We make model paragliders and sell them by catalogue to hobby pilots and flying clubs. Customers now ask for a powered unit to hang under our wing: a radio-controlled paramotor backpack with one propeller, a battery and a camera.

1. Quantity: 400 a year.
2. Wing: it hangs from two riser loops of 1.5 mm webbing, each made for a 4 mm pin, 100 mm apart. Turns reach 4 g. It should hang about 5 degrees nose up, and the pilot must be able to trim this by hand.
3. Steering: two brake lines, 1 mm thick, pulled singly or together. Each needs 100 mm of travel against 0.2 kg.
4. Power: 11.1 V packs that our customers own, up to 143 x 43 x 29 mm and 345 g, and shorter ones. Catalogue rating: 220 W and 9,450 rpm at full throttle on a fresh pack, with 10 N of thrust.
5. Motors: customers fit their own, 28 to 35 mm across. Their mounts have four M3 holes on a square, 11 to 22 mm from the shaft.
6. Camera: 59 x 41 x 21 mm, 74 g, with a clear view forward.
7. Flying mass without the wing: 900 g at most, with the largest pack and the camera.
8. It ships and stores assembled in a carton of 260 x 260 x 220 mm inside.
9. Safety: slack lines must stay out of the propeller. The battery is connected with the hands at least 60 mm ahead of the blades. If the radio signal is lost, the motor stops and both brakes release.
10. Use: outdoors in dry weather, landing on grass.
11. Cost: no more than €12 of material a unit for the parts that we make ourselves.
12. Our shop: we cut flat sheet, with two people. Our smallest cutter is 1.6 mm across, and there is no money for moulds.

---

**What the brief loads**

I plan on 809 g in the air. At 4 g each riser carries 0.809 × 9.81 × 4 / 2 = 16 N. The propeller pushes with 10 N. Each brake line pulls 2 N. The largest pack and the camera weigh 419 g together, so 481 g is left for everything else.

**Two plates, not a keel**

The pack is 43 mm wide and the risers hang 100 mm apart. A single keel plate would put the pack on one side and the riser pins 50 mm out, with 16 × 50 = 800 N mm at each pin. Two upright side plates, 50 mm apart inside, take the pack between them. The riser load then acts 24.5 mm from the middle of its plate and the moment falls to about 390 N mm.

Three cross plates join the sides: a lower one for the pack, a middle one for the electronics and an upright one for the motor. The side plates are also the skids.

**Sheet chosen for its price**

All plates and both brake arms are routed from one 2 mm sheet of phenolic laminate, about 70 cm³ a unit. Aluminium would add about 70 × 1.35 = 95 g and use up the whole mass allowance. Glass-epoxy is about three times as strong, but it costs more, wears cutters faster and adds some 37 g.

Phenolic is strong enough in flight. The narrowest part of the side plate between risers and pack is about 28 mm wide, beside the servo. If the full riser moment reached it, the stress would be 6 × 390 / (28 × 2²) = 21 MPa, against about 100 MPa in bending.

Inside corners get radii of 0.8 mm or more, or reliefs, to suit the 1.6 mm cutter.

**Joints that need no brackets**

Each cross plate has pairs of tabs that enter slots in the side plates. Between two tabs an M3 x 8 screw runs into a nut held in a T-shaped pocket. The tabs are 1.7 mm long in a 2 mm plate, so the 12 mm washer clamps the side plate and not the tab ends. Ten screws hold the frame.

**Propeller and hoop in a 260 mm carton**

A 10 inch propeller with 10 mm of room and a 5 mm hoop needs 2 × (127 + 10 + 5) = 284 mm, which does not fit. A 9 inch one needs 259 mm, which leaves nothing for handling. I take an 8 x 6 inch three-blade propeller inside a 234 mm hoop.

The hoop could be a ring cut from sheet, but its blank of 234 x 234 mm is 548 cm², half as much again as that of a side plate, 155 x 235 mm. A PVC tube, 5 mm with a 1 mm wall, does the job for about 14 g. It is bent to one turn and its ends lap by 38 degrees at the bottom, where they pass side by side through both tail lugs and are taped.

The hoop stands about 20 mm ahead of the blade tips and 10 mm outside them, so a sagging line meets it first.

**Motor**

A 35 mm outrunner of 920 rpm/V drives the propeller directly. On a fresh pack I estimate 9,450 rpm, 0.17 N m and 17.4 A, which is 12.6 × 17.4 = 219 W. Thrust runs through the bell's hub into the rear ball bearing, so the shaft clip does not carry it.

The motor's aluminium cross stands on 4 mm spacers behind the motor plate. Diagonal slots in the plate take screws from 11 to 22.5 mm off the shaft, so other motors fit without drilling. Full speed shakes the mount at 9,450 / 60 = 158 Hz. Its first rocking mode should lie well above that, which is still to be tested.

**Brakes**

One servo with a linkage could steer or flare, but not both. Each side therefore has its own mini servo, set in a notch in the rear edge of the side plate, with a flat arm outside.

The arm swings from 35 degrees above level to 45 below. At 82 mm from the shaft this moves the line by 82 × (sin 35° + sin 45°) = 105 mm. A swing to 55 below would give 114 mm, but would bring the line too near the riser bolt. The line asks 2 N × 0.082 m = 0.16 N m. The servo gives 0.2 N m steadily and 0.39 N m at stall.

At its top the arm keeps 14.5 mm from the riser bolt in the rear hole, and 4.4 mm from one in the front hole. At full brake its tip is 21 mm above the ground.

**Risers and trim**

M4 x 35 stainless bolts carry the loops. A nut on each face clamps the bolt to its plate, and a third nut clamps the loop between two washers, 1.5 mm apart. Bending is worst at the outer plate nut: 16 × 21.5 = 344 N mm on a 3.14 mm thread core, or 113 MPa. That is well under the 450 MPa yield of A2-70.

Three holes, 10 mm apart, set the hang. I estimate the centre of mass 41 mm ahead of the mast's rear edge and 76 mm below the holes. The front hole is 29 mm ahead of it and gives 21 degrees nose up. The middle one gives 14 and the rear one 7, so the bolts sit in the rear one. Sliding the pack 6 mm forward brings the rear hole to about 5.

**Pack, camera and leads**

The pack slides in from the front onto hook-and-loop tape and a 20 mm strap goes round it and the lower plate. Its rear end is 12 mm ahead of the propeller hub. With tape and strap alone it could slip back into the blades, so two nylon posts, 6 mm thick and 15 mm high, stand behind it on a tongue of the lower plate, 7 mm ahead of the blades. If the pack pushes on them at 4 g, with 0.345 × 9.81 × 4 = 14 N some 12 mm up, the stress in the tongue is 6 × 14 × 12 / (18 × 2²) = 14 MPa. A second pair of strap notches serves short packs.

The camera sits on the top edges of the side plates, held by a rubber band over hooks cut in the plates. Nothing stands in front of the lens.

The 30 A speed controller hangs under the middle plate on two cable ties, and the receiver is taped on top. The phase leads pass through an opening in the motor plate to sleeved bullet plugs in front of it. Servo leads stay above the middle plate, out of the pack's way.

The battery leads leave through the left window and run forward to an XT60 plug on the outside of the plate, 110 mm ahead of the blades. The controller's leads reach it round the front edge of the plate. This plug is the only main switch.

**Assembly and service**

1. Fit the three cross plates with their nuts to the left side plate, screw the two posts to the lower plate, add the right side plate and tighten the ten screws.
2. Bolt in the servos, arms and riser bolts.
3. Fit the motor on its cross, then the controller, receiver and leads.
4. Fit the adapter and propeller, then the pack and its strap.
5. Thread and tape the hoop, and strap on the camera.
6. Close the main plug last.

To change a pack, the pilot opens the plug and the strap, draws the leads back through the window and peels the pack off its tape. Servos and motor come off with the frame closed.

**Check against the brief**

The model that follows lacks the hoop's cords, and they hold up its release. The extension lead isn't in it yet either.

- Quantity, 400 a year: met with routed sheet, bent tube and bought parts, without moulds. Bending tube is new to a shop that cuts sheet; it needs a former or an outside bender.
- Riser spacing: met, 101 mm between loop centres. 4 g: met by calculation in the riser bolts and side plates; the battery strap, tape and camera band are to be tested.
- Hang of 5 degrees: met by estimate only from the rear hole with the pack 6 mm forward. We fit the bolts in the rear hole. Moving them takes tools; only the pack is trimmed by hand.
- Brake travel: 105 mm at the outer line hole, to be tested with the wing. Full brake is 45 degrees below level, where a line that runs straight up from this hole keeps 11 mm from the bolt in the rear riser hole; at 55 degrees it would keep only 0.5 mm. It keeps 1.5 mm from a bolt in the middle riser hole and rubs on one in the front hole. The middle line hole gives only 92 mm and the inner one 79, and an upright line from the inner one rubs on the bolt in the rear hole. That bolt is 116 mm above the arm's tip at full brake, so a line that leans back by 6 degrees from the outer hole touches it; the lean is to be checked on the wing. Pull: met.
- 220 W, 9,450 rpm and 10 N: estimates, to be tested.
- Largest pack and camera: met. The bay is 50 mm wide, open in front and 46 mm high under the controller's ties; the camera has 50 mm of height under the riser lobes. Shorter packs: the front strap place holds them; their hang is to be tested.
- Other motors: the screw slots fit their mounts. Their length moves the propeller, so its gap to the pack's stop is to be tested for each. A motor more than 7 mm shorter than ours would put the blades into the posts, and needs longer spacers and screws.
- Mass: not shown yet; 809 g by estimate. The cords and an extension lead, about 15 g where a pack needs it, must share the other 91 g, and a complete unit has to be weighed.
- Carton: met, 234 wide x 235 high x 196 mm long.
- Lines out of the propeller: missed. The hoop guards against lines, not fingers, and the blades are open behind. Cords across the hoop, led clear of the pack and the turning motor, must keep lines out from the front; their spacing, mass and loss of thrust have to be worked out. Lines that drop in from behind are to be tested. As with other model propellers, the instructions warn hands off while the main plug is closed.
- Hands clear: the plug is 110 mm ahead of the blades; how far the fingers reach behind it is to be tested. The brief's 60 mm leaves them 50 mm, about three fingers; beside the middle of the pack, 38 mm further back, it would leave about 12 mm, less than one finger. The pack's leads must be about 110 mm long to reach the plug, so an extension lead for shorter ones goes in the box. Its joint with the pack lies nearer the blades, so the instructions have it fitted to the pack first and left there; only the main plug makes the unit live.
- Signal loss: the receiver's failsafe does this once it is set; to be tested on each unit.
- Dry weather: met; the electronics are not sealed against rain.
- Grass landings: to be tested. Phenolic is more brittle than glass-epoxy, and the hoop is only 1 mm above the skid line, so it will brush the grass.
- Cost: not costed. Phenolic sheet, one thickness throughout and the tube hoop serve it, but the sheet blanks and the tube have to be priced against the €12 before release.

Three more points stay open. The bay has no stop in front, because the pack is slid forward to trim, so tape and strap alone hold it that way. They are to be pulled with the pack's 14 N; if it slips, the bay needs a movable front stop. The pack has no fuse, and we have to ask you whether you want one in the main lead. The arms have no outside stops and rely on end points set in the transmitter. The servos can turn 120 degrees, so a wrong end point could drive an arm into its riser bolt; stops on the side plates have to be worked out.

design.py (build123d, millimetres) builds the pieces and their assembly, and ends with product, the parts list, where each made piece names the folder of its shop programs. Its other words: bodies: what moves as one, the first standing still; joins: how the copies of a body hold; joints: a tree, each at 0 in the pose drawn; flexible: thin and springy; cables: drawn only; order: each copy with the way it comes from, and how far; show: about six seconds of the product at work; in_place: wound, tied or threaded where it sits; yearly: how many are made in a year; spec: the ratings, loads, sizes and flows of such a product; drives: what moves each axis; tools: tool points with their payload. Part 1 of 2:

FILE: design.py
"""Powered backpack of a radio-controlled paraglider: +x forward, +y left, +z up."""

import math

from build123d import *


SHEET = 2
GAP = 50
INNER = GAP / 2
OUTER = INNER + SHEET
RELIEF = 0.8  # the router's least inside radius
PLAY = 0.3  # of a tab in its slot
M3_CLEAR, M4_CLEAR = 3.2, 4.2

# Side plate; x = 0 is the rear edge of the mast
NOSE_X, FOOT_R = 137.5, 13
SHELF_X, SHELF_Z, SHELF_R = 100, 83, 7
POST_X = 59
RISER_X, RISER_Z, RISER_PITCH, RISER_PLACES, LOBE_R = 70, 142, 10, 3, 9
MAST_W, MAST_ROOT_R, MAST_BEND_R, MAST_NECK_R = 17, 22, 19, 5
HEAD_X, HEAD_Z, HEAD_R = -21, 228.5, 6.5
TAIL_X, TAIL_H, TAIL_ROOT_R = -24.5, 14.5, 14
BAY_WINDOW = [(28, 22.5, 8), (114.5, 22.5, 5), (97.5, 60, 6), (28, 60, 4)]
TALL_WINDOW_X, TALL_WINDOW_Z, TALL_WINDOW_W, TALL_WINDOW_H, TALL_WINDOW_R = 38, 110, 19, 48, 8
HOOK_W, HOOK_H, HOOK_NECK_W, HOOK_NECK_L = 11, 4, 5, 2.6
BAY_HOOK_X, POST_HOOK_Z = 81, 104
SLIT_HOOK_AT, SLIT_HOOK_TILT, SLIT = (11.5, 39), 38, 1.7

# Cross plates: tabs through the side plates, nuts in T-slots, screws at 0.3 N m
TAB_W, MOTOR_TAB_W = 18, 30
TAB_L = SHEET - PLAY  # short of the outer face, so that the washer bears on the side plate
NUT_SEAT, NUT_POCKET_W, NUT_POCKET_L = 2, 5.7, 4.2  # for an ISO 4032 M3 nut and the tip of the tightened screw
LOWER_Z, LOWER_SCREWS = 12, (30.5, 98.5)
LOWER_FROM, LOWER_TO = -7, 112
# Nylon posts behind the pack, on a tongue that leaves the hoop's tape free
STOP_X, STOP_PITCH, STOP_D, STOP_L, TONGUE_TO, TONGUE_W = -23.5, 11, 6, 15, -28, 18
STRAP_X, SHORT_PACK_STRAP_X, STRAP_W, STRAP_T, STRAP_PLAY = 8, 64, 20, 1.5, 2
MIDDLE_Z, MIDDLE_SCREWS, MIDDLE_TO = 75.5, (44, 73), 97.5
MIDDLE_FROM = 29
STRAP_SLOT_X, STRAP_SLOT_L, STRAP_SLOT_W = 78, 28, 3.5
TIE_X, TIE_SLOT_L, TIE_SLOT_W = (33, 63), 4.6, 2
MOTOR_PLATE_X, MOTOR_PLATE_H, MOTOR_Z = 19.5, 42, 118.5
MOTOR_SLOT_FROM, MOTOR_SLOT_TO = 11, 22.5  # radii, for the crosses of 28 to 35 mm motors
SHAFT_HOLE, WIRE_HOLE_Y, WIRE_HOLE_W, WIRE_HOLE_H = 9, 13.2, 8, 10
CORNER_R = 2

# Hoop: one turn of tube whose ends cross at the tail
HOOP_D, HOOP_R, HOOP_X, HOOP_Z, HOOP_PITCH, HOOP_LAP = 5, 114.5, -13.5, 118, 5.2, 38
HOOP_WALL = 1
HOOP_HOLE, HOOP_SLOT = 5.7, 6  # the tube crosses each plate at 13 degrees
HOOP_YAW = math.degrees(HOOP_PITCH / 4 / HOOP_R)  # brings its two sides level with each other
HOOP_HOLE_RISE = math.sqrt(HOOP_R**2 - (INNER + SHEET / 2) ** 2)
TAPE_W, TAPE_T = 15, 0.4

# Servos, in the seat for a 13 x 29 mini servo; heights from the underside of the lugs
SERVO_X, SERVO_Z, SEAT_W, SEAT_L = 6, 78, 13.4, 29.4
SERVO_W, SERVO_L, SERVO_SCREWS, SERVO_SHAFT = 12.8, 29, 37, 6
SERVO_BELOW, SERVO_ABOVE, SERVO_BOSS, LUG_T, LUG_L = 18.5, 9, 10, 2, 44
SPLINE_D, SPLINE_TEETH, SPLINE_TOP = 5, 21, 14
HORN_FROM, HORN_TOP, HORN_HUB_D = 10.5, 15, 9
PIVOT_Z = SERVO_Z + SERVO_SHAFT

# Brake arms; angles above level
ARM_L = 82
ARM_SHAPE = [(0, 6), (16, 8.8), (ARM_L, 5)]  # place and radius of root, shoulder and tip
ARM_SCREWS, ARM_SCREW_HOLE, ARM_PIVOT_HOLE = (12, 29), 2.3, 6.5
ARM_SPARE_HOLE_AT, ARM_SPARE_HOLE = 20, 5.5
LINE_HOLES, LINE_HOLE, LINE_CHAMFER = (ARM_L - 20, ARM_L - 10, ARM_L), 2, 0.3
# At its top an arm keeps 4.4 from a riser bolt in the front hole and 14.5 from one in the rear hole; at full brake its tip is 21 above the skids
ARM_TOP, ARM_SWING = 35, 80
RIGHT_ARM, LEFT_ARM = ARM_TOP, -7

# Fasteners
WASHER_T, WASHER_M3, WASHER_M4 = 0.8, 12, 14  # NF E 25-514 series L
RISER_BOLT_L, LOCK_NUT_H, RISER_TIP = 35, 5, 3  # threaded to the head, with four turns past the lock nut; the holes take M4 x 40 as well
RISER_WEB = 1.5  # room between the washers for the loop of the wing's riser
THIN_NUT_H = 2

# Motor, 35 x 32 outrunner; lengths run aft from its mounting face
SPACER_D, SPACER_L = 8, 4
CROSS_T, CROSS_SCREWS, CROSS_END_R, CROSS_HUB_R, CROSS_BORE, CROSS_HOLE, CROSS_ROOT_R = 2, 30, 4, 7, 8.4, 3.4, 3
MOTOR_PATTERN = (16, 19)  # the usual M3 pattern of outrunners
MOTOR_X = MOTOR_PLATE_X - SHEET / 2 - SPACER_L - CROSS_T
MOTOR_D, BASE_D, BASE_T, BASE_CONE, BASE_L = 35, 27, 4.5, 10, 13
RING_FROM, RING_TO, RING_WALL, CAP_RIM, CAP_TO, CAP_HUB = 13.5, 26.5, 1.2, 28.5, 32, 34
STATOR_D, STATOR_FROM, STATOR_L, TEETH, TOOTH_W, YOKE_D = 28, 14.5, 10, 12, 2, 14
MAGNETS, MAGNET_W, MAGNET_T, TUBE_D, TUBE_L = 14, 5, 2, 11, 26
BEARING_D, BEARING_W, RACE_D = 9, 4, 5.6  # size 684
SHAFT_D, SHAFT_FLAT, CLIP_GROOVE, CLIP_T = 4, 1.6, 3.2, 0.6  # DIN 6799 clip

# Propeller adapter, three-blade 8 x 6 propeller and spinner nut
ADAPTER_D, ADAPTER_L, ADAPTER_BOSS_D, ADAPTER_BOSS_L, EDGE = 18, 10.5, 10, 2.5, 0.4
ADAPTER_BORE_L, ADAPTER_PILOT, ADAPTER_PILOT_L = 7.5, 3.8, 8.1
SET_SCREW_AT, SET_SCREW_L, SET_SCREW_ANGLE = 5.3, 10, 140  # their ends stand proud of the flange
STUD_D, STUD_L, STUD_PITCH, STUD_THREAD_L, STUD_CHAMFER = 5, 19, 0.8, 11, 0.6
PROP_HUB_D, PROP_HUB_L, PROP_PITCH, PROP_BLADES, PROP_ANGLE = 19, 10, 152, 3, -64
BLADE = [  # radius, leading edge, trailing edge, thickness
    (6, 6.5, -6.5, 6.5), (11, 5.2, -5.6, 5.4), (17, 5.5, -5.4, 4.2), (28, 9, -6.3, 3.2), (45, 11.8, -7.2, 2.6),
    (62, 13.3, -5.8, 2.2), (78, 12.9, -3.5, 1.8), (90, 11.2, -1.5, 1.4), (97, 8, -0.7, 1.1), (101.5, 1.8, -0.4, 0.5)]
PROP_WASHER_T = 1
SPINNER_D, SPINNER_STRAIGHT, SPINNER_FLANK_R, SPINNER_TIP_R = 12, 4, 40, 2
SPINNER_THREAD_L, SPINNER_DRILL_L, TOMMY_D, TOMMY_AT = 9.5, 12, 2.5, 15.6
SPINNER_TIP_CENTRE = SPINNER_STRAIGHT + math.sqrt((SPINNER_FLANK_R - SPINNER_TIP_R) ** 2 - (SPINNER_FLANK_R - SPINNER_D / 2) ** 2)
SPINNER_L = SPINNER_TIP_CENTRE + SPINNER_TIP_R
SPINNER_BLEND = Vector(0, SPINNER_TIP_CENTRE) + Vector(SPINNER_FLANK_R - SPINNER_D / 2, SPINNER_TIP_CENTRE - SPINNER_STRAIGHT).normalized() * SPINNER_TIP_R

# Battery, camera and elastic
BATTERY_FROM, BATTERY_L, BATTERY_W, BATTERY_H, BATTERY_R, SLEEVE = -20, 143, 43, 29, 4.5, 0.5
BATTERY_CAP = 12  # the light rear end, over the cells' tabs
LEAD_D, LEAD_Y, LEAD_PITCH = 3.2, 4.5, 3.4  # the power leads on top of the pack
HOOK_LOOP_X, HOOK_LOOP_L, HOOK_LOOP_W, HOOK_LOOP_T = 64, 90, 30, 1.5
STRAP_SLOPE, STRAP_LAP, BUCKLE_L, BUCKLE_H = 35, 32, 7, 3.5
BATTERY_Z = LOWER_Z + SHEET / 2 + 2 * HOOK_LOOP_T
BATTERY_TOP = BATTERY_Z + BATTERY_H
CAMERA_W, CAMERA_H, CAMERA_D, CAMERA_FACE = 59, 41, 21, 2
LENS_AT, LENS_D, LENS_L, GLASS_D = (-14, 28), 23, 8, 14
DISPLAY_AT, DISPLAY_W, DISPLAY_H = (19, 27), 12.5, 14.5
SHUTTER_AT, SHUTTER_D, RIB_PITCH, RIB_GAP = (10.5, 18), 14, 1.6, 0.5
BAND_T, BAND_W, BAND_FRONT_Z, BAND_DIP = 1, 4.5, 97.5, 3.2
BAND_END, BAND_END_T = [(-5, 93, 2), (5, 86, 6), (16, 85, 2), (9, 101, 4), (2, 102, 2)], 3

# Speed controller, receiver and plugs
ESC_FROM, ESC_L, ESC_W, ESC_H, TIE_W, TIE_T = 24, 48, 25, 9, 2.5, 1
RECEIVER_X, RECEIVER_L, RECEIVER_W, RECEIVER_H, RECEIVER_DECK, RECEIVER_TAPE_T, AERIAL_L = 47, 34, 21, 10, 3, 1, 22
PIN_PITCH, PIN, PIN_L = 2.54, 0.64, 6
PLUG_L, PLUG_BEVEL, CONTACT_GRIP = 14, 0.6, 0.04
# The main plug lies outside the left side plate, at the front of the battery window: open to both hands, 110 ahead of the blades and 5 inside the arm's plane
XT60_X, XT60_Z, XT60_L, XT60_W, XT60_H, XT60_POLES = 90, 60, 16, 15.6, 8, 7.2
PATCH_T = 2
BALANCE_Y, BALANCE_L, BALANCE_H, BALANCE_RIB, BALANCE_PITCH = -6, 8, 4, 0.7, 2.5  # tucked under the battery strap
BULLET_X, BULLET_L, BULLET_D = 21.5, 14, 3.6
BULLETS = [(15.3, 3.2), (11.8, 0), (15.3, -3.2)]

ON_FLOOR = (Align.CENTER, Align.CENTER, Align.MIN)
HANGING = (Align.CENTER, Align.CENTER, Align.MAX)


def rounded(corners):
    """A face through corners (x, y, radius)."""
    with BuildSketch() as face:
        with BuildLine():
            ends = []
            for before, (x, y, r), after in zip([corners[-1], *corners], corners, [*corners[1:], corners[0]]):
                at = Vector(x, y)
                back, on = (Vector(*before[:2]) - at).normalized(), (Vector(*after[:2]) - at).normalized()
                half = math.acos(back.dot(on)) / 2
                ends.append((at + back * r / math.tan(half), at + on * r / math.tan(half)))
                if r:
                    ThreePointArc(ends[-1][0], at + (back + on).normalized() * (r / math.sin(half) - r), ends[-1][1])
            for (_, a), (b, _) in zip(ends, [*ends[1:], ends[0]]):
                if (a - b).length > 1e-6:
                    Line(a, b)
        make_face()
    face = face.sketch.face()
    return face if face.normal_at().Z > 0 else -face


def turned(points):
    """A half section through points (radius, z), to revolve about Z."""
    return Plane.XZ * rounded([(r, z, 0) for r, z in points])


def drill_point(d):
    return d / 2 / math.tan(math.radians(59))


def hook(neck):
    """A T-hook for the camera's elastic, hanging from an edge along x."""
    half = [(HOOK_NECK_W / 2 + 1, 1, 0), (HOOK_NECK_W / 2 + 1, 0, 0), (HOOK_NECK_W / 2, 0, RELIEF), (HOOK_NECK_W / 2, -neck, RELIEF),
            (HOOK_W / 2, -neck, HOOK_H / 2), (HOOK_W / 2, -neck - HOOK_H, HOOK_H / 2)]
    return rounded(half + [(-x, y, r) for x, y, r in reversed(half)])


def tab_slot(tab):
    """The slot for a pair of tabs, with the screw between them and a relief at each corner."""
    with BuildSketch() as slot:
        Rectangle(tab + PLAY, SHEET + PLAY)
        Circle(M3_CLEAR / 2)
        with GridLocations(tab + PLAY - 2 * RELIEF, SHEET + PLAY, 2, 2):
            Circle(RELIEF)
    return slot.sketch


def cross_plate(start, end, screws, tab):
    """The outline of a cross plate: on each edge, at each screw, two tabs with a T-slot between them."""
    with BuildSketch() as plate:
        with Locations(((start + end) / 2, 0)):
            RectangleRounded(end - start, GAP, CORNER_R / 2)
        for x in screws:
            with Locations((x, 0)):
                Rectangle(tab, GAP + 2 * TAB_L)
                with GridLocations(tab + 2 * RELIEF, GAP, 2, 2):
                    Circle(RELIEF, mode=Mode.SUBTRACT)
            with Locations(Pos(x, INNER - NUT_SEAT), Pos(x, NUT_SEAT - INNER) * Rot(Z=180)):
                Rectangle(M3_CLEAR, NUT_SEAT + SHEET, align=(Align.CENTER, Align.MIN), mode=Mode.SUBTRACT)
                w = NUT_POCKET_W / 2
                add(rounded([(-w, 0, 0), (-w, -NUT_POCKET_L, RELIEF), (w, -NUT_POCKET_L, RELIEF), (w, 0, 0)]), mode=Mode.SUBTRACT)
                with Locations((-w, -RELIEF), (w, -RELIEF)):
                    Circle(RELIEF, mode=Mode.SUBTRACT)
    return plate.sketch


# Made pieces


def make_side_plate():
    seat_x, seat_low, seat_high = SERVO_X + SEAT_W / 2, SERVO_Z - SEAT_L / 2, SERVO_Z + SEAT_L / 2
    lobe_low, lobe_high = RISER_Z - LOBE_R, RISER_Z + LOBE_R
    outline = rounded([
        (TAIL_X, 0, TAIL_H / 2), (NOSE_X, 0, FOOT_R), (SHELF_X, SHELF_Z, SHELF_R), (POST_X, SHELF_Z, RELIEF),
        (POST_X, lobe_low, RELIEF), (RISER_X + LOBE_R, lobe_low, LOBE_R), (RISER_X + LOBE_R, lobe_high, LOBE_R),
        (MAST_W, lobe_high, MAST_ROOT_R), (MAST_W, HEAD_Z + HEAD_R, MAST_BEND_R), (HEAD_X, HEAD_Z + HEAD_R, HEAD_R),
        (HEAD_X, HEAD_Z - HEAD_R, HEAD_R), (0, HEAD_Z - HEAD_R, MAST_NECK_R),
        (0, seat_high, RELIEF), (seat_x, seat_high, RELIEF), (seat_x, seat_low, RELIEF), (0, seat_low, RELIEF),
        (0, TAIL_H, TAIL_ROOT_R), (TAIL_X, TAIL_H, TAIL_H / 2)])
    bay_window, long_hook, short_hook = rounded(BAY_WINDOW), hook(HOOK_NECK_L), hook(SLIT)
    slot, motor_slot = tab_slot(TAB_W), tab_slot(MOTOR_TAB_W)
    slit_place = Pos(*SLIT_HOOK_AT) * Rot(Z=SLIT_HOOK_TILT)
    with BuildPart() as plate:
        with BuildSketch():
            add(outline)
            # windows
            add(bay_window, mode=Mode.SUBTRACT)
            with Locations((TALL_WINDOW_X, TALL_WINDOW_Z)):
                RectangleRounded(TALL_WINDOW_W, TALL_WINDOW_H, TALL_WINDOW_R, mode=Mode.SUBTRACT)
            with Locations(slit_place):
                RectangleRounded(HOOK_W + 2 * SLIT, HOOK_H + 2 * SLIT, HOOK_H / 2 + SLIT - 0.2, align=(Align.CENTER, Align.MAX), mode=Mode.SUBTRACT)
                # hooks for the elastic, with the camera upright or flat
                add(short_hook)
            with Locations(Pos(BAY_HOOK_X, BAY_WINDOW[-1][1]), Pos(TALL_WINDOW_X + TALL_WINDOW_W / 2, POST_HOOK_Z) * Rot(Z=-90)):
                add(long_hook)
            # slots for the cross plates
            with Locations(*[(x, LOWER_Z) for x in LOWER_SCREWS], *[(x, MIDDLE_Z) for x in MIDDLE_SCREWS]):
                add(slot, mode=Mode.SUBTRACT)
            with Locations(Pos(MOTOR_PLATE_X, MOTOR_Z) * Rot(Z=90)):
                add(motor_slot, mode=Mode.SUBTRACT)
            # both ends of the hoop pass the tail side by side
            with Locations((HOOP_X, HOOP_Z - HOOP_HOLE_RISE)):
                SlotCenterToCenter(HOOP_SLOT, HOOP_HOLE, mode=Mode.SUBTRACT)
        extrude(amount=SHEET)
        with Locations((HOOP_X, HOOP_Z + HOOP_HOLE_RISE)):
            Hole(HOOP_HOLE / 2)
        with Locations((SERVO_X, SERVO_Z)), GridLocations(0, SERVO_SCREWS, 1, 2):
            Hole(M3_CLEAR / 2)
        with Locations(*[(RISER_X - k * RISER_PITCH, RISER_Z) for k in range(RISER_PLACES)]):
            Hole(M4_CLEAR / 2)
    return plate.part


def make_lower_plate():
    outline = cross_plate(LOWER_FROM, LOWER_TO, LOWER_SCREWS, TAB_W)
    half = [(LOWER_FROM + 1, TONGUE_W / 2 + 3, 0), (LOWER_FROM, TONGUE_W / 2 + 3, 0), (LOWER_FROM, TONGUE_W / 2, CORNER_R), (TONGUE_TO, TONGUE_W / 2, CORNER_R)]
    tongue = rounded(half + [(x, -y, r) for x, y, r in reversed(half)])
    with BuildPart() as plate:
        with BuildSketch():
            add(outline)
            # tongue for the posts behind the pack
            add(tongue)
            with Locations((STOP_X, 0)), GridLocations(0, STOP_PITCH, 1, 2):
                Circle(M3_CLEAR / 2, mode=Mode.SUBTRACT)
            # notches for the battery strap; with a short pack it moves to the front pair
            with Locations((STRAP_X, 0), (SHORT_PACK_STRAP_X, 0)), GridLocations(0, GAP, 1, 2):
                RectangleRounded(STRAP_W + STRAP_PLAY, GAP - BATTERY_W, RELIEF, mode=Mode.SUBTRACT)
        extrude(amount=SHEET)
    return plate.part


def make_middle_plate():
    outline = cross_plate(MIDDLE_FROM, MIDDLE_TO, MIDDLE_SCREWS, TAB_W)
    with BuildPart() as plate:
        with BuildSketch():
            add(outline)
            with Locations((STRAP_SLOT_X, 0)):
                SlotOverall(STRAP_SLOT_L, STRAP_SLOT_W, rotation=90, mode=Mode.SUBTRACT)
            with Locations(*[(x, 0) for x in TIE_X]), GridLocations(0, ESC_W + TIE_SLOT_W, 1, 2):
                SlotOverall(TIE_SLOT_L, TIE_SLOT_W, mode=Mode.SUBTRACT)
        extrude(amount=SHEET)
    return plate.part


def make_motor_plate():
    outline = cross_plate(-MOTOR_PLATE_H / 2, MOTOR_PLATE_H / 2, [0], MOTOR_TAB_W)
    with BuildPart() as plate:
        with BuildSketch():
            add(outline)
            with PolarLocations((MOTOR_SLOT_FROM + MOTOR_SLOT_TO) / 2, 4, start_angle=45):
                SlotCenterToCenter(MOTOR_SLOT_TO - MOTOR_SLOT_FROM, M3_CLEAR, mode=Mode.SUBTRACT)
            with GridLocations(0, 2 * WIRE_HOLE_Y, 1, 2):
                RectangleRounded(WIRE_HOLE_H, WIRE_HOLE_W, CORNER_R, mode=Mode.SUBTRACT)
        extrude(amount=SHEET)
        Hole(SHAFT_HOLE / 2)
    return plate.part


def tapered(circles):
    """The tangent outline round circles (x, radius) in a row."""
    with BuildSketch() as outline:
        for (x0, r0), (x1, r1) in zip(circles, circles[1:]):
            s = (r0 - r1) / (x1 - x0)
            c = math.sqrt(1 - s * s)
            Polygon((x0 + r0 * s, -r0 * c), (x1 + r1 * s, -r1 * c), (x1 + r1 * s, r1 * c), (x0 + r0 * s, r0 * c), align=None)
        for x, r in circles:
            with Locations((x, 0)):
                Circle(r)
    return outline.sketch


def make_brake_arm():
    outline = tapered(ARM_SHAPE)
    with BuildPart() as arm:
        extrude(outline, amount=SHEET)
        Hole(ARM_PIVOT_HOLE / 2)
        with Locations((ARM_SPARE_HOLE_AT, 0)):
            Hole(ARM_SPARE_HOLE / 2)
        with Locations(*[(x, 0) for x in ARM_SCREWS]):
            Hole(ARM_SCREW_HOLE / 2)
        with Locations(*[(x, 0) for x in LINE_HOLES]):
            Hole(LINE_HOLE / 2)
        # the brake line runs over both mouths of its hole
        chamfer([e for e in arm.edges().filter_by(GeomType.CIRCLE) if math.isclose(e.radius, LINE_HOLE / 2)], LINE_CHAMFER)
    return arm.part


def hoop_path():
    """Starts at the end that stands out on the right, and winds about z; x points down."""
    turns = 1 + HOOP_LAP / 360
    return Rot(Z=-HOOP_LAP / 2) * Pos(Z=-HOOP_PITCH * turns / 2) * Edge.make_helix(HOOP_PITCH, HOOP_PITCH * turns, HOOP_R)


def make_hoop():
    path = hoop_path()
    with BuildPart() as hoop:
        with BuildSketch(Plane(path @ 0, z_dir=path % 0)):
            Circle(HOOP_D / 2)
            Circle(HOOP_D / 2 - HOOP_WALL, mode=Mode.SUBTRACT)
        sweep(path=path, is_frenet=True)
    return hoop.part


# Standard parts

CAP_HEADS = {3: (5.5, 2.5), 4: (7, 3)}  # ISO 4762: head, key
NUT_FLATS = {3: 5.5, 4: 7}  # ISO 4032, 4035 and 10511


def make_cap_screw(d, length):
    head, key = CAP_HEADS[d]
    with BuildPart() as screw:
        Cylinder(head / 2, d, align=ON_FLOOR)
        Cylinder(d / 2, length, align=HANGING)
        rims = screw.edges().filter_by(GeomType.CIRCLE).sort_by(Axis.Z)
        chamfer([rims[0], rims[-1]], d / 10)
        with BuildSketch(Plane.XY.offset(d)):
            RegularPolygon(key / 2, 6, major_radius=False)
        extrude(amount=-0.55 * d, mode=Mode.SUBTRACT)
    return screw.part


def make_round_head_screw(d, length, head, height, key=0, point=0.3):
    """A button head with a hexagon socket of size key, or else a pan head with a cross recess."""
    r = head / 2
    section = turned([(0, -length), (max(d / 2 - point, 0.2), -length), (d / 2, point - length), (d / 2, 0), (r, 0),
                      (r, 0.4 * height), (0.85 * r, 0.75 * height), (0.6 * r, height), (0, height)])
    with BuildPart() as screw:
        revolve(section, Axis.Z)
        with BuildSketch(Plane.XY.offset(height)):
            if key:
                RegularPolygon(key / 2, 6, major_radius=False)
            else:
                Rectangle(d, d / 4)
                Rectangle(d / 4, d)
        extrude(amount=-0.6 * height, mode=Mode.SUBTRACT)
    return screw.part


def make_set_screw():
    with BuildPart() as screw:
        Cylinder(3 / 2, SET_SCREW_L, align=HANGING)
        chamfer(screw.edges().sort_by(Axis.Z)[0], 0.35)
        with BuildSketch():
            RegularPolygon(1.5 / 2, 6, major_radius=False)
        extrude(amount=-2, mode=Mode.SUBTRACT)
    return screw.part


def make_nut(d, h, lock_height=0):
    r, corner = NUT_FLATS[d] / 2, NUT_FLATS[d] / math.sqrt(3)
    rim = turned([(0, 0), (r, 0), (corner + 0.1, corner + 0.1 - r), (corner + 0.1, h - corner - 0.1 + r), (r, h), (0, h)])
    with BuildPart() as nut:
        with BuildSketch():
            RegularPolygon(r, 6, major_radius=False)
        extrude(amount=h)
        revolve(rim, Axis.Z, mode=Mode.INTERSECT)
        if lock_height:
            Cylinder(r - 0.2, lock_height, align=ON_FLOOR)
            chamfer(nut.edges().filter_by(GeomType.CIRCLE).sort_by(Axis.Z)[-1], 0.5)
        Hole(d / 2)
    return nut.part


def make_ring(bore, outside, length):
    with BuildPart() as ring:
        Cylinder(outside / 2, length, align=ON_FLOOR)
        Hole(bore / 2)
    return ring.part


def make_pad(length, width, height, corner=1):
    with BuildPart() as pad:
        with BuildSketch():
            RectangleRounded(length, width, corner)
        extrude(amount=height)
    return pad.part


# Bought units: the motor, with the cross, spacers, adapter and spinner nut that are sold for it


def motor_screw_places():
    """On the arms of the cross, in the motor's own frame."""
    return [Rot(Z=45 + 90 * k) * Pos(MOTOR_PATTERN[k % 2] / 2, 0) for k in range(4)]


def make_motor_cross():
    reach = CROSS_SCREWS / math.sqrt(2)
    arm = tapered([(0, CROSS_HUB_R), (reach, CROSS_END_R)])
    with BuildPart() as cross:
        with BuildSketch() as outline:
            with PolarLocations(0, 4, start_angle=45):
                add(arm)
            fillet(outline.vertices().sort_by_distance((0, 0, 0))[:4], CROSS_ROOT_R)
        extrude(amount=CROSS_T)
        Hole(CROSS_BORE / 2)
        with GridLocations(CROSS_SCREWS, CROSS_SCREWS, 2, 2):
            Hole(CROSS_HOLE / 2)
        with Locations(*motor_screw_places()):
            Hole(CROSS_HOLE / 2)
    return cross.part


def make_motor_spacer():
    with BuildPart() as spacer:
        Cylinder(SPACER_D / 2, SPACER_L, align=ON_FLOOR)
        chamfer(spacer.edges().filter_by(GeomType.CIRCLE), EDGE)
        Hole(M3_CLEAR / 2)
    return spacer.part


def make_prop_adapter():
    r, boss, stud, bore, pilot, end = ADAPTER_D / 2, ADAPTER_BOSS_D / 2, STUD_D / 2, SHAFT_D / 2, ADAPTER_PILOT / 2, ADAPTER_L + STUD_L
    section = turned([
        (bore + EDGE, 0), (boss - EDGE, 0), (boss, EDGE), (boss, ADAPTER_BOSS_L), (r - EDGE, ADAPTER_BOSS_L), (r, ADAPTER_BOSS_L + EDGE),
        (r, ADAPTER_L - EDGE), (r - EDGE, ADAPTER_L), (stud, ADAPTER_L), (stud, end - STUD_CHAMFER), (stud - STUD_CHAMFER, end), (0, end),
        (0, ADAPTER_PILOT_L + drill_point(ADAPTER_PILOT)), (pilot, ADAPTER_PILOT_L), (pilot, ADAPTER_BORE_L), (bore, ADAPTER_BORE_L), (bore, EDGE)])
    with BuildPart() as adapter:
        revolve(section, Axis.Z)
        # M3 for two set screws, opposite for balance
        with Locations(Pos(Z=SET_SCREW_AT) * Rot(Y=90)):
            Hole(3 / 2)
    return adapter.part


def make_spinner():
    r, core = SPINNER_D / 2, (STUD_D - STUD_PITCH) / 2
    with BuildPart() as spinner:
        with BuildSketch(Plane.XZ):
            with BuildLine():
                Polyline((0, SPINNER_L), (0, SPINNER_DRILL_L + drill_point(2 * core)), (core, SPINNER_DRILL_L), (core, SPINNER_THREAD_L),
                         (STUD_D / 2, SPINNER_THREAD_L), (STUD_D / 2, 0), (r, 0), (r, SPINNER_STRAIGHT))
                RadiusArc((r, SPINNER_STRAIGHT), SPINNER_BLEND, -SPINNER_FLANK_R)
                RadiusArc(SPINNER_BLEND, (0, SPINNER_L), -SPINNER_TIP_R)
            make_face()
        revolve(axis=Axis.Z)
        # for a tommy bar
        with Locations(Pos(Z=TOMMY_AT) * Rot(Y=90)):
            Hole(TOMMY_D / 2)
    return spinner.part


def make_motor_base():
    r, seat, tube = MOTOR_D / 2, BEARING_D / 2, TUBE_D / 2
    section = turned([
        (seat, 0), (BASE_D / 2, 0), (r - 0.8, BASE_CONE - 2), (r, BASE_CONE), (r, BASE_L), (r - 1.2, BASE_L), (r - 1.2, BASE_CONE), (BASE_D / 2, BASE_T),
        (tube + 1, BASE_T), (tube + 1, STATOR_FROM), (tube, STATOR_FROM), (tube, TUBE_L), (seat, TUBE_L),
        (seat, TUBE_L - BEARING_W), (seat - 0.7, TUBE_L - BEARING_W), (seat - 0.7, BEARING_W), (seat, BEARING_W)])
    with BuildPart() as base:
        revolve(section, Axis.Z)
        with Locations(*motor_screw_places()):
            Cylinder(3 / 2, BASE_T, align=ON_FLOOR, mode=Mode.SUBTRACT)
        # cooling openings; the leads leave through one
        with BuildSketch():
            with PolarLocations(WIRE_HOLE_Y, 4):
                RectangleRounded(WIRE_HOLE_W, 10.5, 2.5)
        extrude(amount=BASE_CONE - 2.5, mode=Mode.SUBTRACT)
    return base.part


def make_motor_stator():
    with BuildPart() as stator:
        with BuildSketch():
            Circle(STATOR_D / 2)
            Circle(STATOR_D / 2 - 1, mode=Mode.SUBTRACT)
            with PolarLocations(STATOR_D / 2, TEETH, start_angle=180 / TEETH):
                Rectangle(4, 1.5, mode=Mode.SUBTRACT)
            Circle(YOKE_D / 2)
            with PolarLocations(0, TEETH):
                Rectangle(STATOR_D / 2 - 0.5, TOOTH_W, align=(Align.MIN, Align.CENTER))
            Circle(TUBE_D / 2, mode=Mode.SUBTRACT)
        extrude(amount=STATOR_L)
    return stator.part


def make_motor_coil():
    """Wound on the tooth that points along x."""
    with BuildPart() as coil:
        for x, build in ((YOKE_D / 2 + 0.4, 0.65), (STATOR_D / 2 - 1.4, 1.9)):
            with BuildSketch(Plane.YZ.offset(x)):
                with Locations((0, STATOR_L / 2)):
                    RectangleRounded(TOOTH_W + 2 * build, STATOR_L + 2 * build, build)
        loft()
        Box(STATOR_D, TOOTH_W, STATOR_L, align=ON_FLOOR, mode=Mode.SUBTRACT)
    return coil.part


def make_motor_magnet():
    back = MOTOR_D / 2 - RING_WALL
    with BuildPart() as magnet:
        with BuildSketch():
            Circle(back)
            Circle(back - MAGNET_T, mode=Mode.SUBTRACT)
            Rectangle(back, MAGNET_W, align=(Align.MIN, Align.CENTER), mode=Mode.INTERSECT)
        extrude(amount=STATOR_L)
    return magnet.part


def make_motor_bell():
    r, hub = MOTOR_D / 2, RACE_D / 2
    section = turned([
        (SHAFT_D / 2, TUBE_L), (hub, TUBE_L), (hub, TUBE_L + 1), (5, TUBE_L + 1), (5, CAP_TO - 2), (9, CAP_TO - 2), (r - 2.2, CAP_RIM - 1),
        (r - 2.2, RING_TO - 1), (r - RING_WALL, RING_TO - 1), (r - RING_WALL, RING_TO), (r, RING_TO), (r, CAP_RIM), (10, CAP_TO),
        (ADAPTER_BOSS_D / 2, CAP_TO), (ADAPTER_BOSS_D / 2, CAP_HUB), (SHAFT_D / 2, CAP_HUB)])
    with BuildPart() as bell:
        revolve(section, Axis.Z)
        with PolarLocations(11.5, 6):
            Hole(6.5 / 2)
    return bell.part


def make_motor_shaft():
    r, end = SHAFT_D / 2 - 0.005, CAP_HUB + ADAPTER_BORE_L - 0.2
    section = turned([(0, -1.8), (r, -1.8), (r, -CLIP_T - 0.05), (CLIP_GROOVE / 2, -CLIP_T - 0.05), (CLIP_GROOVE / 2, 0), (r, 0),
                      (r, end - 0.3), (r - 0.3, end), (0, end)])
    with BuildPart() as shaft:
        revolve(section, Axis.Z)
        # flats for the set screws
        with Locations((0, 0, CAP_HUB + SET_SCREW_AT - 2)), GridLocations(2 * SHAFT_FLAT + 1, 0, 2, 1):
            Box(1, SHAFT_D, ADAPTER_BORE_L, align=ON_FLOOR, mode=Mode.SUBTRACT)
    return shaft.part


def make_shaft_clip():
    with BuildPart() as clip:
        Cylinder(7 / 2, CLIP_T, align=ON_FLOOR)
        Hole(CLIP_GROOVE / 2)
        Box(4, 2.7, CLIP_T, align=(Align.MIN, Align.CENTER, Align.MIN), mode=Mode.SUBTRACT)
    return clip.part


def blade_section(radius, lead, trail, thick):
    """A cambered aerofoil at its helix angle; the leading edge and the curved back face forward, toward -z."""
    slope, middle = min(PROP_PITCH / (2 * math.pi * radius), 0.8 * min(1, radius / 14)), 4.5 + radius / 100
    nose, tail = (Vector(radius, y, middle - y * slope) for y in (lead, trail))
    back = Vector(0, -slope, -1).normalized()
    share = 0.5 + 0.3 * min(1, (radius - BLADE[0][0]) / 22)
    stations = [(0.06, 0.6), (0.3, 1), (0.65, 0.75), (0.9, 0.34)]
    sides = [[nose + (tail - nose) * s + back * (thick * t * part) for s, t in stations] for part in (share, share - 1)]
    return Wire([Edge.make_spline([nose, *side, tail]) for side in sides])


def make_propeller():
    blade = Solid.make_loft([blade_section(*row) for row in BLADE])
    with BuildPart() as propeller:
        Cylinder(PROP_HUB_D / 2, PROP_HUB_L, align=ON_FLOOR)
        with PolarLocations(0, PROP_BLADES):
            add(blade)
        Hole(STUD_D / 2 + 0.03)
        Cone(STUD_D / 2 + 0.7, STUD_D / 2, 0.7, align=ON_FLOOR, mode=Mode.SUBTRACT)
    return propeller.part


# Bought units: the servo, with z along its output and x away from its lead


def spline():
    step = 180 / SPLINE_TEETH
    return rounded([(r * math.cos(math.radians(k * step)), r * math.sin(math.radians(k * step)), 0)
                    for k, r in enumerate([SPLINE_D / 2, SPLINE_D / 2 - 0.3] * SPLINE_TEETH)])


def make_servo_case():
    with BuildPart() as case:
        with BuildSketch(Plane.XY.offset(-SERVO_BELOW)):
            with Locations((SERVO_SHAFT, 0)):
                RectangleRounded(SERVO_L, SERVO_W, 1)
        extrude(amount=SERVO_BELOW + SERVO_ABOVE)
        chamfer(case.edges().group_by(Axis.Z)[-1], 0.6)
        with BuildSketch():
            with Locations((SERVO_SHAFT, 0)):
                RectangleRounded(LUG_L, SERVO_W - 1, 2)
        extrude(amount=LUG_T)
        Cylinder(SERVO_W / 2 - 1, SERVO_BOSS, align=ON_FLOOR)
        # seams of gear cover and bottom lid
        with BuildSketch(Plane.XY.offset(-3.5), Plane.XY.offset(3 - SERVO_BELOW)):
            with Locations((SERVO_SHAFT, 0)):
                Rectangle(SERVO_L + 1, SERVO_W + 1)
                RectangleRounded(SERVO_L - 0.4, SERVO_W - 0.4, 0.8, mode=Mode.SUBTRACT)
        extrude(amount=0.3, mode=Mode.SUBTRACT)
        # heads of the four case screws
        with BuildSketch(Plane.XY.offset(-SERVO_BELOW)):
            with Locations((SERVO_SHAFT, 0)), GridLocations(SERVO_L - 4.4, SERVO_W - 4.4, 2, 2):
                Circle(1.5)
                Circle(1.2, mode=Mode.SUBTRACT)
        extrude(amount=1, mode=Mode.SUBTRACT)
        with Locations((SERVO_SHAFT, 0)), GridLocations(SERVO_SCREWS, 0, 2, 1):
            Hole(M3_CLEAR / 2)
        with Locations((0, 0, SERVO_BOSS)):
            Hole(SPLINE_D / 2 + 0.03, SERVO_BOSS - LUG_T)
    return case.part


def make_servo_output():
    teeth = spline()
    with BuildPart() as output:
        with Locations((0, 0, LUG_T)):
            Cylinder(SPLINE_D / 2, HORN_FROM - LUG_T, align=ON_FLOOR)
        extrude(Pos(Z=HORN_FROM) * teeth, amount=SPLINE_TOP - HORN_FROM)
        with Locations((0, 0, SPLINE_TOP)):
            Hole(2.5 / 2, 5)
    return output.part


def make_servo_horn():
    teeth, lever = spline(), tapered([(0, HORN_HUB_D / 2), (ARM_SCREWS[-1] + 1, 3)])
    with BuildPart() as horn:
        extrude(Pos(Z=HORN_FROM) * lever, amount=HORN_TOP - HORN_FROM)
        extrude(Pos(Z=HORN_FROM) * teeth, amount=SPLINE_TOP - HORN_FROM, mode=Mode.SUBTRACT)
        Hole(2.7 / 2)
        with Locations(*[(x, 0) for x in ARM_SCREWS]):
            Hole(1.7 / 2)
    return horn.part


# Bought units: battery and camera, with x forward


def battery_block(start, inset):
    with BuildPart() as block:
        with Locations(((start + BATTERY_L) / 2, 0, BATTERY_H / 2)):
            Box(BATTERY_L - start - 2 * inset, BATTERY_W - 2 * inset, BATTERY_H - 2 * inset)
        fillet(block.edges(), BATTERY_R - inset)
    return block.part


def make_battery_sleeve():
    outside, inside = battery_block(0, 0), battery_block(BATTERY_CAP, SLEEVE)
    with BuildPart() as sleeve:
        add(outside)
        # the power leads leave the rear cap forward, and lie flat on the pack
        with BuildSketch(Plane.XY.offset(BATTERY_H)):
            with Locations((BATTERY_CAP, LEAD_Y)):
                RectangleRounded(BATTERY_CAP - BATTERY_R - 0.5, 3 * LEAD_PITCH, 1, align=(Align.MAX, Align.CENTER))
        extrude(amount=LEAD_D + SLEEVE)
        add(inside, mode=Mode.SUBTRACT)
        # the sleeve shrinks to an oval over the front end
        with BuildSketch(Plane.YZ.offset(BATTERY_L)):
            with Locations((0, BATTERY_H / 2)):
                RectangleRounded(32, 20, 9)
        extrude(amount=-BATTERY_R, mode=Mode.SUBTRACT)
    return sleeve.part


def make_battery_cells():
    block = battery_block(BATTERY_CAP, SLEEVE)
    with BuildPart() as cells:
        add(block)
        # three pouch cells, one on another
        with BuildSketch(*[Plane.XY.offset(BATTERY_H * k / 3) for k in (1, 2)]):
            with Locations(((BATTERY_CAP + BATTERY_L) / 2, 0)):
                Rectangle(BATTERY_L - BATTERY_CAP - 12, BATTERY_W)
        extrude(amount=0.1, both=True, mode=Mode.SUBTRACT)
    return cells.part


def make_battery_strap():
    """Round the pack, its leads and the lower plate; it is drawn tight and closed from below. Drawn at its height"""
    side, under, top, slope = BATTERY_W / 2, LOWER_Z - SHEET / 2, BATTERY_TOP + BALANCE_H + BALANCE_RIB, math.radians(STRAP_SLOPE)
    shoulder = BATTERY_TOP - BATTERY_R + BATTERY_R * math.tan(math.pi / 4 - slope / 2)
    half = [(side, under, 0), (side, shoulder, BATTERY_R), (side - (top - shoulder) / math.tan(slope), top, LEAD_D)]
    inside = rounded(half + [(-y, z, r) for y, z, r in reversed(half)])
    with BuildPart() as strap:
        with BuildSketch(Plane.YZ):
            add(inside)
            offset(amount=STRAP_T)
            add(inside, mode=Mode.SUBTRACT)
        extrude(amount=STRAP_W / 2, both=True)
        # the buckle, and the end that is laid back from it
        with Locations((0, -STRAP_LAP / 2, under)):
            Box(STRAP_W + 4, BUCKLE_L, BUCKLE_H, align=HANGING)
        with Locations((0, 0, under - STRAP_T)):
            Box(STRAP_W, STRAP_LAP, STRAP_T, align=HANGING)
    return strap.part


def camera_outline(x):
    return Plane.YZ.offset(x) * Pos(0, CAMERA_H / 2) * RectangleRounded(CAMERA_W, CAMERA_H, 2)


def make_camera_body():
    front, outline = CAMERA_D - CAMERA_FACE, camera_outline(0)
    with BuildPart() as body:
        extrude(outline, amount=front)
        fillet(body.edges().group_by(Axis.X)[0], 1)
        # lens barrel on its square boss
        with BuildSketch(Plane.YZ.offset(front)):
            with Locations(LENS_AT):
                RectangleRounded(LENS_D + 1, LENS_D + 0.4, 6)
        extrude(amount=CAMERA_FACE + 1)
        with BuildSketch(Plane.YZ.offset(front)):
            with Locations(LENS_AT):
                Circle(LENS_D / 2)
        extrude(amount=CAMERA_FACE + LENS_L)
        chamfer(body.edges().group_by(Axis.X)[-1], 1)
        for d, depth in ((GLASS_D + 3.5, 0.5), (GLASS_D, 3)):
            with BuildSketch(Plane.YZ.offset(CAMERA_D + LENS_L)):
                with Locations(LENS_AT):
                    Circle(d / 2)
            extrude(amount=-depth, mode=Mode.SUBTRACT)
        # slits in the top and the flank of the barrel
        with Locations(Pos(CAMERA_D + LENS_L - 3, *LENS_AT)), Locations(Rot(), Rot(X=90)), Locations((0, 0, LENS_D / 2)):
            Box(0.8, LENS_D, 1.2, mode=Mode.SUBTRACT)
        # slanting ribs on the top
        with BuildSketch(Plane.XY.offset(CAMERA_H)):
            with Locations(Pos(front / 2, 0) * Rot(Z=45)), GridLocations(RIB_PITCH, 0, round(CAMERA_W / RIB_PITCH), 1):
                Rectangle(RIB_GAP, 2 * CAMERA_W)
            with Locations((front / 2 + 0.4, 0)):
                Rectangle(front - 2, CAMERA_W - 5, mode=Mode.INTERSECT)
            with Locations(Pos(*SHUTTER_AT)):
                Rectangle(CAMERA_D, SHUTTER_D + 8, align=(Align.MIN, Align.CENTER), mode=Mode.SUBTRACT)
                Circle(SHUTTER_D / 2 + 0.7, mode=Mode.SUBTRACT)
        extrude(amount=-0.2, mode=Mode.SUBTRACT)
        # shutter button and status lamp
        with BuildSketch(Plane.XY.offset(CAMERA_H)):
            with Locations(SHUTTER_AT):
                Circle(SHUTTER_D / 2)
                Circle(SHUTTER_D / 2 - 0.7, mode=Mode.SUBTRACT)
                Circle(3.6)
                Circle(2.8, mode=Mode.SUBTRACT)
            with Locations((16.5, 25)):
                SlotOverall(3, 1.4)
        extrude(amount=-0.4, mode=Mode.SUBTRACT)
        # port door with its nail grip, and the speaker slot
        with BuildSketch(Plane.XZ.offset(CAMERA_W / 2)):
            with Locations((9.5, 23)):
                RectangleRounded(14, 29, 1.5)
                RectangleRounded(13.4, 28.4, 1.2, mode=Mode.SUBTRACT)
            with Locations((14, 30)):
                SlotOverall(7, 1, rotation=90)
            with Locations((9.5, 4.5)):
                SlotOverall(9, 1)
        extrude(amount=-0.4, mode=Mode.SUBTRACT)
    return body.part


def make_camera_face():
    outline = camera_outline(CAMERA_D - CAMERA_FACE)
    with BuildPart() as face:
        extrude(outline, amount=CAMERA_FACE)
        fillet(face.edges().group_by(Axis.X)[-1], 1)
        with BuildSketch(Plane.YZ.offset(CAMERA_D)):
            with Locations(LENS_AT):
                RectangleRounded(LENS_D + 1, LENS_D + 0.4, 6)
            with Locations(DISPLAY_AT):
                RectangleRounded(DISPLAY_W, DISPLAY_H, 1)
        extrude(amount=-CAMERA_FACE, mode=Mode.SUBTRACT)
        # mode button
        with BuildSketch(Plane.YZ.offset(CAMERA_D)):
            with Locations((DISPLAY_AT[0], 10.5)):
                Circle(5.5)
                Circle(5, mode=Mode.SUBTRACT)
        extrude(amount=-0.4, mode=Mode.SUBTRACT)
    return face.part


def make_camera_lens():
    with BuildPart() as lens:
        with BuildSketch(Plane.XZ):
            with BuildLine():
                Polyline((0, 2.6), (0, 0), (GLASS_D / 2, 0), (GLASS_D / 2, 0.6))
                TangentArc((0, 2.6), (GLASS_D / 2, 0.6), tangent=(1, 0))
            make_face()
        revolve(axis=Axis.Z)
    return lens.part


def make_elastic():
    """A loop over the hook of each post; both strands pass round the camera under its lens. Drawn in its place."""
    edge, front, side, t = TALL_WINDOW_X + TALL_WINDOW_W / 2, POST_X + CAMERA_D, CAMERA_W / 2, BAND_T
    inside = [(edge, INNER - t, 0), (edge, OUTER, 0), (POST_X + 0.6, side, 0), (front, side, 0.9)]
    outside = [(edge - t, INNER - t, 0), (edge - t, OUTER + t - 0.2, t), (POST_X + 0.5, side + t, 3), (front + t, side + t, 0.9 + t)]
    half = [*outside[::-1], *inside]
    plan = rounded(half + [(x, -y, r) for x, y, r in reversed(half)])
    along = [(edge - t, POST_HOOK_Z, HOOK_NECK_W / 2), (edge + 0.5, POST_HOOK_Z, HOOK_NECK_W / 2), (POST_X, POST_HOOK_Z - 2, 0.3),
             (front - 2, BAND_FRONT_Z, 0.3), (front - 1, BAND_FRONT_Z, 0.3)]
    over = [(y, BAND_FRONT_Z - dip, 0.3) for y, dip in ((-side - t, 0), (1 - side, 0), (LENS_AT[0] - 8, BAND_DIP), (LENS_AT[0] + 8, BAND_DIP), (side - 8, 0), (side + t, 0))]

    def strands(plane, run):
        return [plane * rounded([(u, z + way * apart, 0) for u, z, apart in run] + [(u, z + way * (apart + BAND_W), 0) for u, z, apart in reversed(run)])
                for way in (1, -1)]

    flanks, face = strands(Plane.XZ, along), strands(Plane.YZ.offset(front - 1), over)
    lap = Plane.YZ.offset(front) * rounded(BAND_END)
    with BuildPart() as band:
        extrude(flanks, amount=side + t, both=True)
        extrude(face, amount=1 + t, dir=(1, 0, 0))
        extrude(plan, amount=RISER_Z, mode=Mode.INTERSECT)
        with Locations((edge - t / 2, 0, POST_HOOK_Z)), GridLocations(0, GAP - t, 1, 2):
            Box(t, t, HOOK_NECK_W)
        # the lapped end that closes the loop, beside the lens
        extrude(lap, amount=BAND_END_T, dir=(1, 0, 0))
    return band.part


def make_hoop_tape():
    """Wound round both ends of the hoop, in the hoop's frame."""
    with BuildPart() as tape:
        with BuildSketch(Plane.XZ):
            with Locations((HOOP_R, 0)):
                SlotCenterToCenter(HOOP_PITCH, HOOP_D + 2 * TAPE_T + 0.2, rotation=90)
                SlotCenterToCenter(HOOP_PITCH, HOOP_D + 0.15, rotation=90, mode=Mode.SUBTRACT)
        revolve(axis=Axis.Z, revolution_arc=math.degrees(TAPE_W / HOOP_R))
    return tape.part


# Bought units: electrics


def make_speed_controller():
    """A board with its heat plate and capacitors in a shrink sleeve; it hangs from z = 0."""
    with BuildPart() as esc:
        with BuildSketch(Plane.YZ):
            RectangleRounded(ESC_W, ESC_H, 2, align=(Align.CENTER, Align.MAX))
        extrude(amount=ESC_L)
        chamfer(esc.edges().group_by(Axis.X)[0] + esc.edges().group_by(Axis.X)[-1], 1)
        with Locations((ESC_L / 2, 0, -ESC_H)):
            Box(20, ESC_W - 6, 2)
    return esc.part


def make_cable_tie():
    """Round the speed controller and over the middle plate, whose underside is z = 0."""
    w = ESC_W / 2
    inside = rounded([(-w, -ESC_H, 2), (w, -ESC_H, 2), (w, SHEET, 0), (-w, SHEET, 0)])
    outside = rounded([(-w - TIE_T, -ESC_H - TIE_T, 2 + TIE_T), (w + TIE_T, -ESC_H - TIE_T, 2 + TIE_T), (w + TIE_T, SHEET + TIE_T, TIE_T), (-w - TIE_T, SHEET + TIE_T, TIE_T)])
    with BuildPart() as tie:
        with BuildSketch(Plane.YZ):
            add(outside)
            add(inside, mode=Mode.SUBTRACT)
        extrude(amount=TIE_W / 2, both=True)
        with Locations((0, -7, -ESC_H)):
            Box(4.5, 4.5, 3.5, align=HANGING)
    return tie.part


RECEIVER_ROWS, RECEIVER_PINS_Y = [(k - 2.5) * PIN_PITCH for k in range(6)], 5.5 - RECEIVER_L / 2


def make_receiver():
    well, key = 3 * PIN_PITCH + 0.6, PLUG_BEVEL + 0.1
    with BuildPart() as receiver:
        Box(RECEIVER_W, RECEIVER_L, RECEIVER_H, align=ON_FLOOR)
        fillet(receiver.edges().filter_by(Axis.Z), 1.5)
        chamfer(receiver.edges().group_by(Axis.Z)[-1], 0.6)
        # well for six servo plugs
        with Locations((0, RECEIVER_PINS_Y, RECEIVER_DECK)):
            Box(6 * PIN_PITCH + 0.4, well, RECEIVER_H, align=ON_FLOOR, mode=Mode.SUBTRACT)
            with GridLocations(PIN_PITCH, PIN_PITCH, 6, 3):
                Box(PIN, PIN, PIN_L, align=ON_FLOOR)
        # keys for the plugs' bevels: a plug goes in one way round
        with BuildSketch(Plane.XY.offset(RECEIVER_DECK)):
            for way in (1, -1):
                with Locations(*[(x + PIN_PITCH / 2, RECEIVER_PINS_Y + way * well / 2) for x in RECEIVER_ROWS]):
                    Polygon(*[(0, 0), (-key, 0), (0, -way * key)][::way], align=None)
        extrude(amount=PIN_L)
        # two aerials, square to each other
        with Locations(Pos(7, RECEIVER_L / 2 - 3, RECEIVER_H), Pos(-RECEIVER_W / 2, RECEIVER_L / 2 - 3, 4) * Rot(Y=-90)):
            Cylinder(0.5, AERIAL_L, align=ON_FLOOR)
    return receiver.part


def make_servo_plug():
    """Three poles at 2.54; the two bevelled corners are its key."""
    with BuildPart() as plug:
        Box(PIN_PITCH - 0.1, 3 * PIN_PITCH + 0.2, PLUG_L, align=ON_FLOOR)
        chamfer(plug.edges().filter_by(Axis.Z).group_by(Axis.X)[-1], PLUG_BEVEL)
        with GridLocations(0, PIN_PITCH, 1, 3):
            Box(PIN - CONTACT_GRIP, PIN - CONTACT_GRIP, PIN_L + 0.5, align=ON_FLOOR, mode=Mode.SUBTRACT)
    return plug.part


def xt60_outline(inset):
    w, h, key = XT60_W / 2 - inset, XT60_H / 2 - inset, 2.4 - inset / 2
    return Plane.YZ * rounded([(-w, -h, 0), (w - key, -h, 0), (w, key - h, 0), (w, h - key, 0), (w - key, h, 0), (-w, h, 0)])


def make_battery_plug():
    grip, nose = xt60_outline(0), xt60_outline(1 - CONTACT_GRIP / 2)
    with BuildPart() as plug:
        extrude(grip, amount=-XT60_L / 2)
        extrude(nose, amount=XT60_L / 2 - 0.5)
    return plug.part


def make_controller_plug():
    grip, mouth = xt60_outline(0), xt60_outline(1)
    with BuildPart() as plug:
        extrude(grip, amount=XT60_L)
        extrude(mouth, amount=XT60_L / 2, mode=Mode.SUBTRACT)
    return plug.part


def make_balance_plug():
    with BuildPart() as plug:
        Box(BALANCE_L, 4 * BALANCE_PITCH + 1, BALANCE_H, align=ON_FLOOR)
        with Locations((1, 0, BALANCE_H)), GridLocations(0, 3 * BALANCE_PITCH, 1, 2):
            Box(BALANCE_L - 2, 0.8, BALANCE_RIB, align=ON_FLOOR)
    return plug.part


def make_bullet_plug():
    """A mated pair of 3.5 mm gold plugs, as one solid"""
    r = BULLET_D / 2
    section = turned([(0, 0), (r, 0), (r, 2.5), (r - 0.4, 2.5), (r - 0.4, 3.5), (r, 3.5), (r, BULLET_L), (0, BULLET_L)])
    with BuildPart() as plug:
        revolve(section, Axis.Z)
    return plug.part


# Places

SIDES = (-1, 1)  # right, left
MOTOR = Plane((MOTOR_X, 0, MOTOR_Z), x_dir=(0, 1, 0), z_dir=(-1, 0, 0)).location
ROTOR = MOTOR * Rot(Z=SET_SCREW_ANGLE)
HOOP = Plane((HOOP_X, 0, HOOP_Z), x_dir=(0, 0, -1), z_dir=(1, 0, 0)).location * Rot(X=HOOP_YAW)
CAMERA = Pos(POST_X, 0, SHELF_Z)
RECEIVER = Pos(RECEIVER_X, 0, MIDDLE_Z + SHEET / 2 + RECEIVER_TAPE_T)
LEAD_Z = BATTERY_TOP + LEAD_D / 2
XT60_Y = OUTER + PATCH_T + XT60_H / 2

XT60 = Pos(XT60_X, XT60_Y, XT60_Z) * Rot(X=-90)
PROP_AT = CAP_HUB + ADAPTER_L
RISER_AT = RISER_X - (RISER_PLACES - 1) * RISER_PITCH  # the bolts sit in the rear hole
RISER_HEAD = INNER - LOCK_NUT_H - RISER_TIP + RISER_BOLT_L
RISER_WASHERS = (RISER_HEAD - WASHER_T, RISER_HEAD - 2 * WASHER_T - RISER_WEB)
ESC_Z = MIDDLE_Z - SHEET / 2
FRAME_SCREWS = [*[(x, LOWER_Z) for x in LOWER_SCREWS], *[(x, MIDDLE_Z) for x in MIDDLE_SCREWS], (MOTOR_PLATE_X, MOTOR_Z)]
SERVO_HOLES = [(SERVO_X, SERVO_Z + way * SERVO_SCREWS / 2) for way in SIDES]
CROSS_HOLES = [Rot(Z=45 + 90 * k) * Pos(CROSS_SCREWS / math.sqrt(2), 0) for k in range(4)]
ARMS = [(-1, RIGHT_ARM), (1, LEFT_ARM)]
PLUGS = [RECEIVER * Pos(x, RECEIVER_PINS_Y, RECEIVER_DECK) for x in RECEIVER_ROWS[:3]]  # throttle, right brake, left brake


def across(side, x, y, z, angle=0, inward=False):
    """A place at y from the middle on that side, with z pointing out or in, and x at an angle above level."""
    a = math.radians(angle)
    return Plane((x, side * y, z), x_dir=(math.cos(a), 0, math.sin(a)), z_dir=(0, -side if inward else side, 0)).location


def on_servo(side, angle):
    return across(side, SERVO_X, OUTER, PIVOT_Z, angle)


def along_x(x, y, z):
    return Plane((x, y, z), x_dir=(0, 1, 0), z_dir=(1, 0, 0)).location


if __name__ == "__main__":
    side_plate, brake_arm, motor_spacer = make_side_plate(), make_brake_arm(), make_motor_spacer()
    screw_m3x8, screw_m3x12, riser_bolt = make_cap_screw(3, 8), make_cap_screw(3, 12), make_cap_screw(4, RISER_BOLT_L)
    cross_screw, horn_screw = make_round_head_screw(3, 6, 5.7, 1.65, key=2), make_round_head_screw(2.5, 5, 5, 2.1)
    arm_screw, set_screw = make_round_head_screw(2.2, 6.5, 4.2, 1.8, point=1.7), make_set_screw()
    nut_m3, lock_nut_m3, thin_nut, lock_nut = make_nut(3, 2.4), make_nut(3, 2.4, 4), make_nut(4, THIN_NUT_H), make_nut(4, 3.2, LOCK_NUT_H)
    washer_m3, washer_m4 = make_ring(M3_CLEAR, WASHER_M3, WASHER_T), make_ring(4.3, WASHER_M4, WASHER_T)
    pack_stop = make_ring(3, STOP_D, STOP_L)
    servo_case, servo_output, servo_horn = make_servo_case(), make_servo_output(), make_servo_horn()
    coil, magnet = make_motor_coil(), make_motor_magnet()
    outer_ring, inner_ring = make_ring(RACE_D + 0.1, BEARING_D, BEARING_W), make_ring(SHAFT_D, RACE_D, BEARING_W)
    hook_loop, hoop_tape, cable_tie = make_pad(HOOK_LOOP_L, HOOK_LOOP_W, HOOK_LOOP_T), make_hoop_tape(), make_cable_tie()
    servo_plug, bullet, shrink = make_servo_plug(), make_bullet_plug(), make_ring(BULLET_D, BULLET_D + 0.6, BULLET_L / 2)
    tape_end = math.degrees(math.asin(INNER / (HOOP_R + HOOP_D / 2 + TAPE_T + 0.1)))
    plate_front, patch_w = -(CROSS_T + SPACER_L + SHEET), XT60_Z + XT60_W / 2 - BAY_WINDOW[-1][1]
    assembly = Compound(children=[
        across(-1, 0, INNER, 0) * side_plate,  # Side plate-1
        across(1, 0, OUTER, 0, inward=True) * side_plate,  # Side plate-2
        Pos(0, 0, LOWER_Z - SHEET / 2) * make_lower_plate(),  # Lower plate-1
        Pos(0, 0, MIDDLE_Z - SHEET / 2) * make_middle_plate(),  # Middle plate-1
        along_x(MOTOR_PLATE_X - SHEET / 2, 0, MOTOR_Z) * Rot(Z=90) * make_motor_plate(),  # Motor plate-1
        *[across(s, x, OUTER, z) * washer_m3 for s in SIDES for x, z in FRAME_SCREWS],  # Frame washer
        *[across(s, x, OUTER + WASHER_T, z) * screw_m3x8 for s in SIDES for x, z in FRAME_SCREWS],  # Frame screw, thread lock
        *[across(s, x, INNER - NUT_SEAT, z, 0 if z == MOTOR_Z else 90, inward=True) * nut_m3 for s in SIDES for x, z in FRAME_SCREWS],  # Frame nut
        *[Pos(STOP_X, s * STOP_PITCH / 2, LOWER_Z + SHEET / 2) * pack_stop for s in SIDES],  # Pack stop
        *[Pos(STOP_X, s * STOP_PITCH / 2, LOWER_Z - SHEET / 2) * Rot(X=180) * screw_m3x8 for s in SIDES],  # Stop screw
        *[on_servo(s, -90) * servo_case for s in SIDES],  # Servo case
        *[across(s, x, OUTER + LUG_T, z) * screw_m3x8 for s in SIDES for x, z in SERVO_HOLES],  # Servo screw
        *[across(s, x, INNER, z, inward=True) * lock_nut_m3 for s in SIDES for x, z in SERVO_HOLES],  # Servo lock nut
        *[on_servo(*arm) * servo_output for arm in ARMS],  # Servo output
        *[on_servo(*arm) * servo_horn for arm in ARMS],  # Servo horn
        *[on_servo(*arm) * Pos(Z=HORN_TOP) * horn_screw for arm in ARMS],  # Horn screw
        *[on_servo(*arm) * Pos(Z=HORN_TOP) * brake_arm for arm in ARMS],  # Brake arm
        *[on_servo(*arm) * Pos(x, 0, HORN_TOP + SHEET) * arm_screw for arm in ARMS for x in ARM_SCREWS],  # Arm screw
        *[across(s, RISER_AT, RISER_HEAD, RISER_Z) * riser_bolt for s in SIDES],  # Riser bolt
        *[across(s, RISER_AT, y, RISER_Z) * washer_m4 for s in SIDES for y in RISER_WASHERS],  # Riser washer
